We need a flexible hose for drawing gas samples into our pumped portable detectors. People check shafts, tanks and ducts before anyone goes in, and they have to stay outside while the air comes to them. One end goes on the pump's inlet filter and the other takes a probe or just hangs open. Filter and probe both have standard female Luer locks to ISO 80369-7, and we're not changing those. Plan on 10,000 hoses a year.

It should reach at least 4.5 m and weigh no more than 250 g, because it gets carried all day. The pump moves 0.30 to 0.35 l/min. One full hose volume has to clear within 10 s at the low end, and the hose shouldn't cost the pump more than 5 mbar at the high end. If the inlet blocks, the pump pulls 0.4 bar below ambient, and the hose mustn't collapse. It'll see fuel and solvent vapours, water, and ethanol wipes, from -20 to +80 °C. The sample has to arrive as it left, so no air leaking in at the joints and as little vapour as possible soaking into the hose.

It'll get dragged over edges and snagged, so the ends should survive a 20 N tug. If an end gets damaged, the technician should be able to cut the hose back and refit the connector on site with nothing but a knife. And it has to coil by hand, without kinking, into a 250 mm square pouch.

## Design

**How long, and how wide inside**

The reach is 4.5 m. I cut the hose at 5 m, which leaves half a metre between the detector on the user's shoulder and the edge of the opening.

Two targets squeeze the bore from opposite sides. At 0.30 l/min the pump moves 5 ml/s, so 10 s allows 50 ml of hose. At 0.35 l/min the flow is laminar, and its loss rises with the fourth power of a smaller bore.

- A 4 mm bore holds π/4 × 4² × 5,000 = 63 ml and takes 12.6 s. Too slow.
- A 2.5 mm bore loses 128 × 1.8e-5 × 5 × 5.83e-6 / (π × 0.0025⁴) = 550 Pa, or 5.5 mbar. Too much.
- A 3 mm bore holds 35 ml, clears in 7.1 s and loses 2.6 mbar.

I take 3 mm.

**A wall that stands suction and stays light**

The hose touches the sample for its whole length, so its material decides whether the reading is true. Plasticised PVC is light, but it takes up solvent vapour and gives it back later. Silicone is supple but lets vapours through. PTFE takes up least of all, but a plain tube of it is stiff and keeps a kink once it has one. Fluorocarbon rubber (FKM) takes up little vapour from fuels and many solvents, though much from ketones and esters, and still coils by hand. I choose a black grade of about 70 Shore A, in one layer without braid.

FKM is heavy, at 1.85 g/cm³, so the mass limit caps the wall. A 2 mm wall gives π/4 × (7² − 3²) × 5,000 = 157 cm³, or 290 g, which is over the limit. A 1.5 mm wall, 6 mm outside, gives 106 cm³ and 196 g. A 1 mm wall would weigh only 116 g, but its ring stiffness falls to about 0.4 of that, and this hose is dragged over edges.

For collapse, the thin-tube formula gives 2E/(1 − ν²) × (t/D)³ = 2 × 5.5/0.75 × (1.5/4.5)³ = 0.54 MPa. The wall is thick for that formula, but 5 bar against 0.4 bar leaves ample room.

**Ends that lock onto the Luer sockets**

Both neighbours are female, so both ends are male locks and the hose can be used either way round. The standard settles the working sizes. The cone is 3.96 mm at its tip and widens by 0.06 mm per mm. The tip stands 2.2 mm out of the collar. The thread inside the collar is 8 mm at the root and 7 mm at the crest, with two right-hand starts at 2.5 mm pitch, so it advances 5 mm a turn. The cones wedge and seal, and the thread holds them together.

The main choice is a fixed collar or a free-turning one. A free collar locks without twisting the hose, but adds a loose piece and a retaining feature at each end. With a fixed collar, locking takes about half a turn and the hose twists with it. Half a turn spread over 5 m stores G × J × θ/L = 1.8 × 119 × 3.14/5,000 = 0.13 N mm. Breaking the lock loose takes an estimated 70 N mm, so the twist won't unscrew it. I take the fixed collar. The user can twist the hose back half a turn before locking.

The collar is 11 mm across and 7.5 mm long, with ten shallow flutes. Locking up to 100 N mm then needs 100/5.5 = 18 N of finger friction around the rim.

**Holding rubber on plastic with only a knife to hand**

A crimped ferrule grips hardest but needs a press to refit. Glue bonds poorly to FKM and can't be redone on site. A spring clip can be refitted by hand, but it is one more thing to lose and it catches on edges. A plain barb needs only a square cut and a push, so I use one barb and no clamp.

The barb has to do all the work, so it is a tall one. Its crest is 4.5 mm, or 4.47 mm once the edge is rounded at R0.1, and it stretches the 3 mm bore by about half. A milder crest of 1.3 times the bore is estimated to hold 16 to 21 N, which doesn't safely reach 20 N. This one is estimated at about 30 N dry, still to be tested.

Behind the crest the stem drops to a 3.4 mm shank, so the rubber closes in behind the shoulder and a pull has to drag it back over. The nose is chamfered to 2.7 mm, 0.15 mm a side under the bore, so it starts by hand. From the shank the stem flares to 3.9 mm at the collar, where side pulls load it most. The gas passage is 2.1 mm in the stem and opens to 2.7 mm at the cone's tip. Over such a short length its loss is negligible.

**What to make and what to buy**

The hose is stock tube: FKM extruded through a pin and die, cured, and supplied on a reel. That asks for one round section with an even wall all along, which this is. It is cut square at 5 m, because its end face butts against the collar.

The adapter is one piece of glass-filled polyamide. Polypropylene is common for Luer parts, but a shank of it would yield at a sideways pull of about 16 N, short of the 20 N tug. At 20,000 a year I buy it. The internal thread needs a mould with unscrewing cores, and fittings makers already run such tools for standard Luer parts. The order calls for ISO 80369-7, polyamide 66 with 30% glass, a barb for 3 mm hose, and no seam or flash on the cone or the barb's crest.

The fitted hose bulges at its ends. Rubber keeps its volume, so over the crest it should stand at √(4.47² + 6² − 3²) = 6.85 mm. I draw a slighter bulge of 6.55 mm, since the piece is made as plain tube.

**Putting it together**

1. Cut 5 m of hose, square at both ends.
2. Hold one adapter on a pin and push the hose on dry until it meets the collar.
3. Do the same at the other end.
4. Tug both joints, then test for vacuum decay and free flow.
5. Coil loosely and bag. No bend in the coil is tighter than 48 mm radius, which strains the outer rubber by 3/48 = 6%.

**Check against the brief**

Two changes called for below aren't in the model yet: it still has an unlined hose and no spring clips.

- **Reach, 4.5 m:** met, 5 m.
- **Mass, 250 g:** met, 196 g of hose and two adapters of 0.7 g, 197 g in all.
- **Clearing, 10 s:** met, 7.1 s at 0.30 l/min. That is one hose volume. The gas at the wall lags, so users should wait 15 to 30 s for a steady reading.
- **Loss, 5 mbar:** met. It is 2.6 mbar at room temperature and about 3 mbar at 80 °C, and coiling adds roughly a tenth.
- **Suction, 0.4 bar:** met for collapse, at about 5 bar calculated.
- **Luer fit:** met by size. The tip stands out 2.2 mm where the standard asks for 2.1 mm, so incoming parts need gauging.
- **No air leaking in:** to be tested, by vacuum decay on every hose.
- **Vapours:** to be tested for hydrocarbon fuels and solvents, where uptake should be low. Missed for ketones and esters such as acetone, which swell FKM. Reactive gases such as chlorine stay open: the buyer must say which ones the detectors read, and their loss in the lined hose must be measured. For the ketones and esters the hose needs a thin lining of a fluoropolymer such as FEP before release, with the bore kept at 3 mm. The lining is stiffer and more slippery than rubber, so it must be tested for kinking, and on the barb for splitting, the push by hand and the 20 N hold.
- **Water and ethanol wipes:** met. Brief contact with either harms neither FKM nor polyamide.
- **-20 to +80 °C:** to be tested. Both materials stiffen in the cold, and ordinary FKM turns leathery near -20 °C, so the order must name a low-temperature grade. Polyamide relaxes when hot, which could loosen the cones. The rubber's grip on the barb eases too, so the clip's spring must be worked out for 80 °C as well.
- **20 N tug, straight and dry:** to be tested. The barb is estimated at 30 N and the Luer lock is rated at 35 N. The shank carries 20/5.6 = 3.6 MPa and the hose 20/21.2 = 0.9 MPa.
- **20 N tug, hose softened and slippery:** missed, at an estimated 9 N. The hose's hanging weight is only 2 N, so it won't drop off by itself. This is the price of having no clamp, and it is too high: with the hose off, the detector draws clean air and a foul shaft reads safe. Before release each end needs a spring clip behind the barb's crest, tested wet at 20 N, though it may catch on edges. Its spring is still to be worked out: it must grip hard enough there and yet open over the 6.85 mm bulge by hand.
- **20 N tug, sideways at a fixed port:** met for the adapter's strength, by calculation. At 20 N on the nose the shank sees 20 × 6/3.3 = 36 MPa, and glass-filled polyamide stands about 100 MPa when damp. Polypropylene yields at about 29 MPa, which 16 N would reach. The polyamide shrinks less in the mould than polypropylene, so the cone must be gauged as well as tested for sealing.
- **Refit with a knife:** to be tested, also with cold hands. Slit the old end off without scoring the barb's crest, which seals, then cut square, slip the clip over the hose and push on, with an estimated 20 N. The clip must work with bare fingers, since there are no pliers to hand.
- **Dragging over edges:** to be tested for cuts and wear of the 1.5 mm wall. Rubbing can also charge the hose, which could spark in fuel vapour, so the electrical resistance it needs must be settled with the lining.
- **Pouch, 250 mm:** met for size. Kinking is to be tested once the hose is lined. The widest half-turn is about 170 mm across over the rubber, which leaves room to tuck in the ends. The tightest bend, 48 mm in radius, stays well above the estimated 25 mm limit for the unlined tube.

design.py (build123d, millimetres) builds the pieces and their assembly, and ends with product, the parts list, where each made piece names the folder of its shop programs. Its other words: joins: how the copies of a body hold; order: each copy with the way it comes from, and how far; tube: a soft hose that may be pinched shut; yearly: how many are made in a year; spec: the ratings, loads, sizes and flows of such a product.

FILE: design.py
"""Gas sampling hose: 5 m of FKM tube with a male Luer lock at each end, lying coiled."""
from math import radians, tan

from build123d import *


# Hose
HOSE_LENGTH = 5000
HOSE_D = 6
HOSE_BORE = 3
CUFF = 12  # the straight end, which swells over the barb
SWELL_D = 6.55  # about 7 over the barb's crest, but the hose is made as a plain tube
WAIST_D = 6.3  # where it closes on the shank
END_D = 6.5  # against the collar

# Luer adapter, a catalogue fitting: male Luer lock to ISO 80369-7
TIP_D = 3.96
TAPER = 0.06
TIP_PROUD = 2.2
TIP_BORE = 2.7
TIP_EDGE = 0.15
THREAD_D = 8
CREST_D = 7
THREAD_PITCH = 2.5
THREAD_STARTS = 2
THREAD_ROOT = 0.8  # leaves the lugs a groove of 1.7
THREAD_FLANK = 25
LEAD_IN = 30

# Collar
COLLAR_D = 11
COLLAR_LENGTH = 7.5
COLLAR_EDGE = 0.6
ROOT_FILLET = 0.3
MOUTH_D = 8.4
BACK_WALL = 1.4
FLUTES = 10
FLUTE_R = 6
FLUTE_DEPTH = 0.25
DRAFT = 0.5

# Barbed stem, in the fitting maker's own sizes: a high-grip barb, which stretches the bore by half; dry it should hold alone, but wet it needs a spring clip, not yet drawn
BARB_D = 4.5  # swells the hose to nearly 7 and holds about 30 N; 1.3 x the bore would give under 6.5 and 16 to 21 N
BARB_LENGTH = 4
BARB_EDGE = 0.1  # seals without cutting the rubber
SHANK_D = 3.4  # lets the rubber relax behind the shoulder
SHANK_LENGTH = 5
ROOT_D = 3.9  # the shank flares to the collar, against side pulls
ROOT_LENGTH = 3
STEM_BORE = 2.1
NOSE_WALL = 0.6
NOSE_CHAMFER = 0.3  # leads into the hose's bore

TIP_Z = COLLAR_LENGTH + TIP_PROUD
STEM_LENGTH = SHANK_LENGTH + BARB_LENGTH
NOSE_D = STEM_BORE + 2 * NOSE_WALL
LEAD = THREAD_STARTS * THREAD_PITCH
LOCK_THREAD = {"male": False, "d": THREAD_D, "crest_d": CREST_D, "pitch": THREAD_PITCH, "starts": THREAD_STARTS,
               "from": [0, 0, COLLAR_LENGTH], "to": [0, 0, BACK_WALL]}

# The coil runs clockwise from the left end. Each arc: (twist of its plane, angle, radius)
START = (18, -113.5, 5.6)
HEADING = 162.5
LAY = [
    # Left end and the upper turns
    (14.5, 15, 113), (-23, 42, 122), (-20.5, 41, 66), (41, 44, 61), (-25.5, 137, 65), (-7.5, 143, 51.5), (26.5, 20, 56),
    (-29.8, 134, 50.5), (6.5, 213, 48), (11, 10, 81), (-2.5, 162, 48), (-15.5, 17, 48), (22.5, 73, 58), (-13.5, 68, 48),
    (2.3, 110, 64.5), (5, 84, 49), (-30, 22, 91), (45, 27, 54), (-14.5, 175, 54.8), (36, 28, 74),
    # Turns underneath, which make up the 5 m
    (-36, 127, 53.5), (18, 36, 84), (-9.6, 140, 57), (3, 58, 81), (-3.5, 144, 60.5), (-15, 16, 119), (16.5, 138, 64.8),
    (-1.5, 48, 91), (-3.3, 27, 52), (8.9, 177, 68.9), (0.6, 192, 64.5), (0, 181, 61.1), (-0.4, 187, 57.9), (0.5, 79, 48),
    (-3, 16, 90), (3, 163, 49.5), (-24.5, 17, 63), (23.1, 99, 48), (-6.5, 199, 53.7), (-3.8, 66, 48), (0.5, 147, 56.1),
    # Outer turns and right end
    (-21.5, 54, 48), (31.5, 28, 123), (-18.5, 117, 54), (0.5, 58, 93), (2.1, 164, 64), (5, 17, 133),
    (-2.5, 129, 60.5), (1.5, 61, 105), (7, 49, 52), (-4.2, 81, 75.5), (12.5, 26.5, 120),
]


def hose_line():
    """The hose's centre line: a straight end, the arcs, and what is left of the length."""
    at, way = Vector(START), Vector(1, 0, 0).rotate(Axis.Z, HEADING)
    inward = way.rotate(Axis.Z, -90)
    runs = [Edge.make_line(at, at + way * CUFF)]
    for twist, angle, radius in LAY:
        way = runs[-1] % 1
        inward = inward.rotate(Axis((0, 0, 0), way), twist)
        plane = Plane(runs[-1] @ 1 + inward * radius, x_dir=-inward, z_dir=way.cross(inward))
        runs.append(Edge.make_circle(radius, plane, 0, angle))
        inward = (plane.origin - runs[-1] @ 1).normalized()
    at, way = runs[-1] @ 1, runs[-1] % 1
    return runs + [Edge.make_line(at, at + way * (HOSE_LENGTH - sum(run.length for run in runs)))]


def hose_ends():
    """The two cut faces, with z pointing out of the hose and x downward."""
    first, *_, last = hose_line()
    return [Plane(at, x_dir=out.cross(out.cross(Vector(0, 0, 1))), z_dir=out)
            for at, out in ((first @ 0, -(first % 0)), (last @ 1, last % 1))]


def make_hose():
    """The bore has its free size throughout, so each barb stands in it at its real interference."""
    with BuildPart() as hose:
        with BuildSketch(hose_ends()[0]):
            Circle(HOSE_D / 2)
            Circle(HOSE_BORE / 2, mode=Mode.SUBTRACT)
        sweep(path=Wire(hose_line()))
        # Swelling over each barb
        for end in hose_ends():
            with BuildSketch(Plane(end.origin, x_dir=-end.z_dir, z_dir=end.y_dir)):
                with BuildLine():
                    flare = Spline((0, END_D / 2), (ROOT_LENGTH, WAIST_D / 2), tangents=[(1, -0.05), (1, 0)])
                    shoulder = Spline(flare @ 1, (SHANK_LENGTH, SWELL_D / 2), tangents=[(1, 0), (1, 0)])
                    nose = Spline(shoulder @ 1, (CUFF - 1, HOSE_D / 2), tangents=[(1, 0), (1, -0.05)])
                    Polyline(nose @ 1, (0, HOSE_BORE / 2), flare @ 0)
                make_face()
            revolve(axis=Axis(end.origin, end.z_dir))
    return hose.part


def thread_ridge():
    """One start of the right-hand lock thread, from inside the back wall out through the collar's mouth."""
    sunk = 0.1  # into the collar's wall
    root = THREAD_ROOT + 2 * sunk * tan(radians(THREAD_FLANK))
    with BuildPart() as ridge:
        with BuildLine():
            Helix(LEAD, COLLAR_LENGTH, THREAD_D / 2, center=(0, 0, BACK_WALL / 2))
        with BuildSketch(Plane.XZ):
            with Locations((THREAD_D / 2 + sunk, BACK_WALL / 2)):
                Trapezoid(root, (THREAD_D - CREST_D) / 2 + sunk, 90 - THREAD_FLANK, rotation=90, align=(Align.CENTER, Align.MIN))
        sweep(is_frenet=True)
    return ridge.part


def make_luer_adapter():
    """Along z, from the collar's back face toward the tip."""
    ridge = thread_ridge()
    with BuildPart() as adapter:
        # Fluted collar
        with BuildSketch(Plane.XY.offset(COLLAR_LENGTH)):
            Circle(COLLAR_D / 2)
            with PolarLocations(COLLAR_D / 2 - FLUTE_DEPTH + FLUTE_R, FLUTES, start_angle=180 / FLUTES):
                Circle(FLUTE_R, mode=Mode.SUBTRACT)
        extrude(amount=-COLLAR_LENGTH, taper=DRAFT)
        fillet(adapter.faces().filter_by(Plane.XY).edges(), COLLAR_EDGE)
        with Locations((0, 0, COLLAR_LENGTH)):
            Hole(THREAD_D / 2, COLLAR_LENGTH - BACK_WALL)
        # Luer cone and barbed stem
        with BuildSketch(Plane.XZ):
            Polygon((0, TIP_Z), (0, -STEM_LENGTH), (NOSE_D / 2 - NOSE_CHAMFER, -STEM_LENGTH), (NOSE_D / 2, NOSE_CHAMFER - STEM_LENGTH),
                    (BARB_D / 2, -SHANK_LENGTH), (SHANK_D / 2, -SHANK_LENGTH), (SHANK_D / 2, -ROOT_LENGTH), (ROOT_D / 2, 0),
                    ((TIP_D + TAPER * TIP_Z) / 2, 0), (TIP_D / 2, TIP_Z), align=None)
        revolve()
        fillet(adapter.edges().sort_by(Axis.Z)[-1], TIP_EDGE)
        shoulder = adapter.edges().filter_by_position(Axis.Z, -SHANK_LENGTH - 0.01, -SHANK_LENGTH + 0.01)
        fillet(shoulder, BARB_EDGE)
        floor = adapter.edges().filter_by_position(Axis.Z, BACK_WALL - 0.01, BACK_WALL + 0.01)
        stem_root = adapter.edges().sort_by_distance((0, 0, 0))[0]
        fillet([*floor, stem_root], ROOT_FILLET)
        # Lock thread
        with PolarLocations(0, THREAD_STARTS):
            add(ridge)
        # Lead-in for the socket's lugs
        with BuildSketch(Plane.XZ):
            reach = MOUTH_D - CREST_D
            Polygon((MOUTH_D / 2, COLLAR_LENGTH), (MOUTH_D / 2, TIP_Z), (MOUTH_D / 2 - reach, TIP_Z),
                    (MOUTH_D / 2 - reach, COLLAR_LENGTH - reach * tan(radians(LEAD_IN))), align=None)
        revolve(mode=Mode.SUBTRACT)
        # Gas passage, which widens through the cone
        with BuildSketch(Plane.XZ):
            Polygon((0, TIP_Z), (0, -STEM_LENGTH), (STEM_BORE / 2, -STEM_LENGTH), (STEM_BORE / 2, 0), (TIP_BORE / 2, TIP_Z), align=None)
        revolve(mode=Mode.SUBTRACT)
    return adapter.part


left, right = hose_ends()

if __name__ == "__main__":
    adapter = make_luer_adapter()
    assembly = Compound(children=[
        Location() * make_hose(),  # Hose-1
        Location(left) * adapter,  # Luer adapter-1
        Location(right) * adapter,  # Luer adapter-2
    ])

GRIPS = [end.from_local_coords((-COLLAR_D / 2, 0, COLLAR_LENGTH / 2)) for end in (left, right)]
MOUTHS = [end.from_local_coords((0, 0, TIP_Z - 1)) for end in (left, right)]
FREE_END = left.from_local_coords((-HOSE_D / 2, 0, -CUFF))
LOCKING = [[0, 2], [130, 5], [150, 20], [180, 100]]  # degrees, N mm: the lugs run free, then the cones wedge
UNLOCKING = [[180, 0], [177, 70], [165, 15], [130, 5], [0, 2]]
LUER_DRAG = ["lugs of the socket in the thread", "wedging of the Luer cones"]

product = {
    "name": "FKM gas sampling hose, 5 m, with male Luer locks",
    "yearly": 10000,
    "pieces": {
        "Hose": {"folder": "hose", "material": "rubber FKM", "finish": "black rubber", "tube": HOSE_D},
        "Luer adapter": {"bought": "male Luer lock ISO 80369-7 with barb for 3 mm hose, glass-filled PA66", "material": "PA66 GF30",
                         "finish": "white plastic", "grams": 0.7, "threads": [LOCK_THREAD]},
    },
    # The hose is stretched over a barb, whose shoulder bites into it
    "joins": [["Luer adapter-1", "Hose-1", "press"], ["Luer adapter-2", "Hose-1", "press"]],
    "order": [
        {"put": ["Hose-1"]},
        {"put": ["Luer adapter-1"], "from": left.z_dir, "travel": CUFF},
        {"put": ["Luer adapter-2"], "from": right.z_dir, "travel": CUFF},
    ],
    "spec": {
        "grams": 200,  # FKM weighs 1.85 g/cm3
        "mates": [["Luer adapter-1", "luer male lock"], ["Luer adapter-2", "luer male lock"]],
        "wetted": ["Hose-1", "Luer adapter-1", "Luer adapter-2"],
        "meets": ["air", "solvent vapour", "water", "ethanol"],
        "range_c": [-20, 80],
        "bar": 0.4,  # here and in the flow it is suction, below ambient
        "flows": [{"of": "air", "bar": 0.4, "in": MOUTHS[1], "out": MOUTHS[0], "bore": STEM_BORE}],
        "loads": [{"on": "Luer adapter-1", "newtons": 35, "way": left.z_dir, "at": left.origin}],  # the Luer lock's rating
        "acts": [
            {"act": "pick up the free end", "mate": "bench", "from": 0, "to": 100, "grip": "Hose-1", "at": FREE_END,
             "by": ["weight of the raised length, 0.39 N a metre"], "curve": [[0, 0], [10, 0.03], [100, 0.07]], "source": "worked"},
            {"act": "luer lock", "mate": "luer female lock", "from": 0, "to": 180, "grip": "Luer adapter-1", "at": GRIPS[0],
             "by": LUER_DRAG, "curve": LOCKING, "source": "worked, up to the assembly torque of ISO 80369-7"},
            {"act": "luer lock", "mate": "luer female lock", "from": 0, "to": 180, "grip": "Luer adapter-2", "at": GRIPS[1],
             "by": LUER_DRAG, "curve": LOCKING, "source": "worked, up to the assembly torque of ISO 80369-7"},
            {"act": "close the inlet for the leak test", "mate": "fingertip", "from": 0, "to": 1, "grip": "Luer adapter-2", "at": GRIPS[1],
             "by": ["skin on the cone's tip"], "curve": [[0, 0], [0.5, 0.5], [1, 2]], "source": "worked"},
            {"act": "pay out and draw back", "mate": "shaft's edge", "from": 0, "to": HOSE_LENGTH, "grip": "Hose-1", "at": FREE_END,
             "by": ["weight of the hanging length"], "curve": [[0, 0], [HOSE_LENGTH, -2]], "source": "worked"},
            {"act": "luer unlock", "mate": "luer female lock", "from": 180, "to": 0, "grip": "Luer adapter-1", "at": GRIPS[0],
             "by": LUER_DRAG, "curve": UNLOCKING, "source": "worked"},
        ],
    },
}
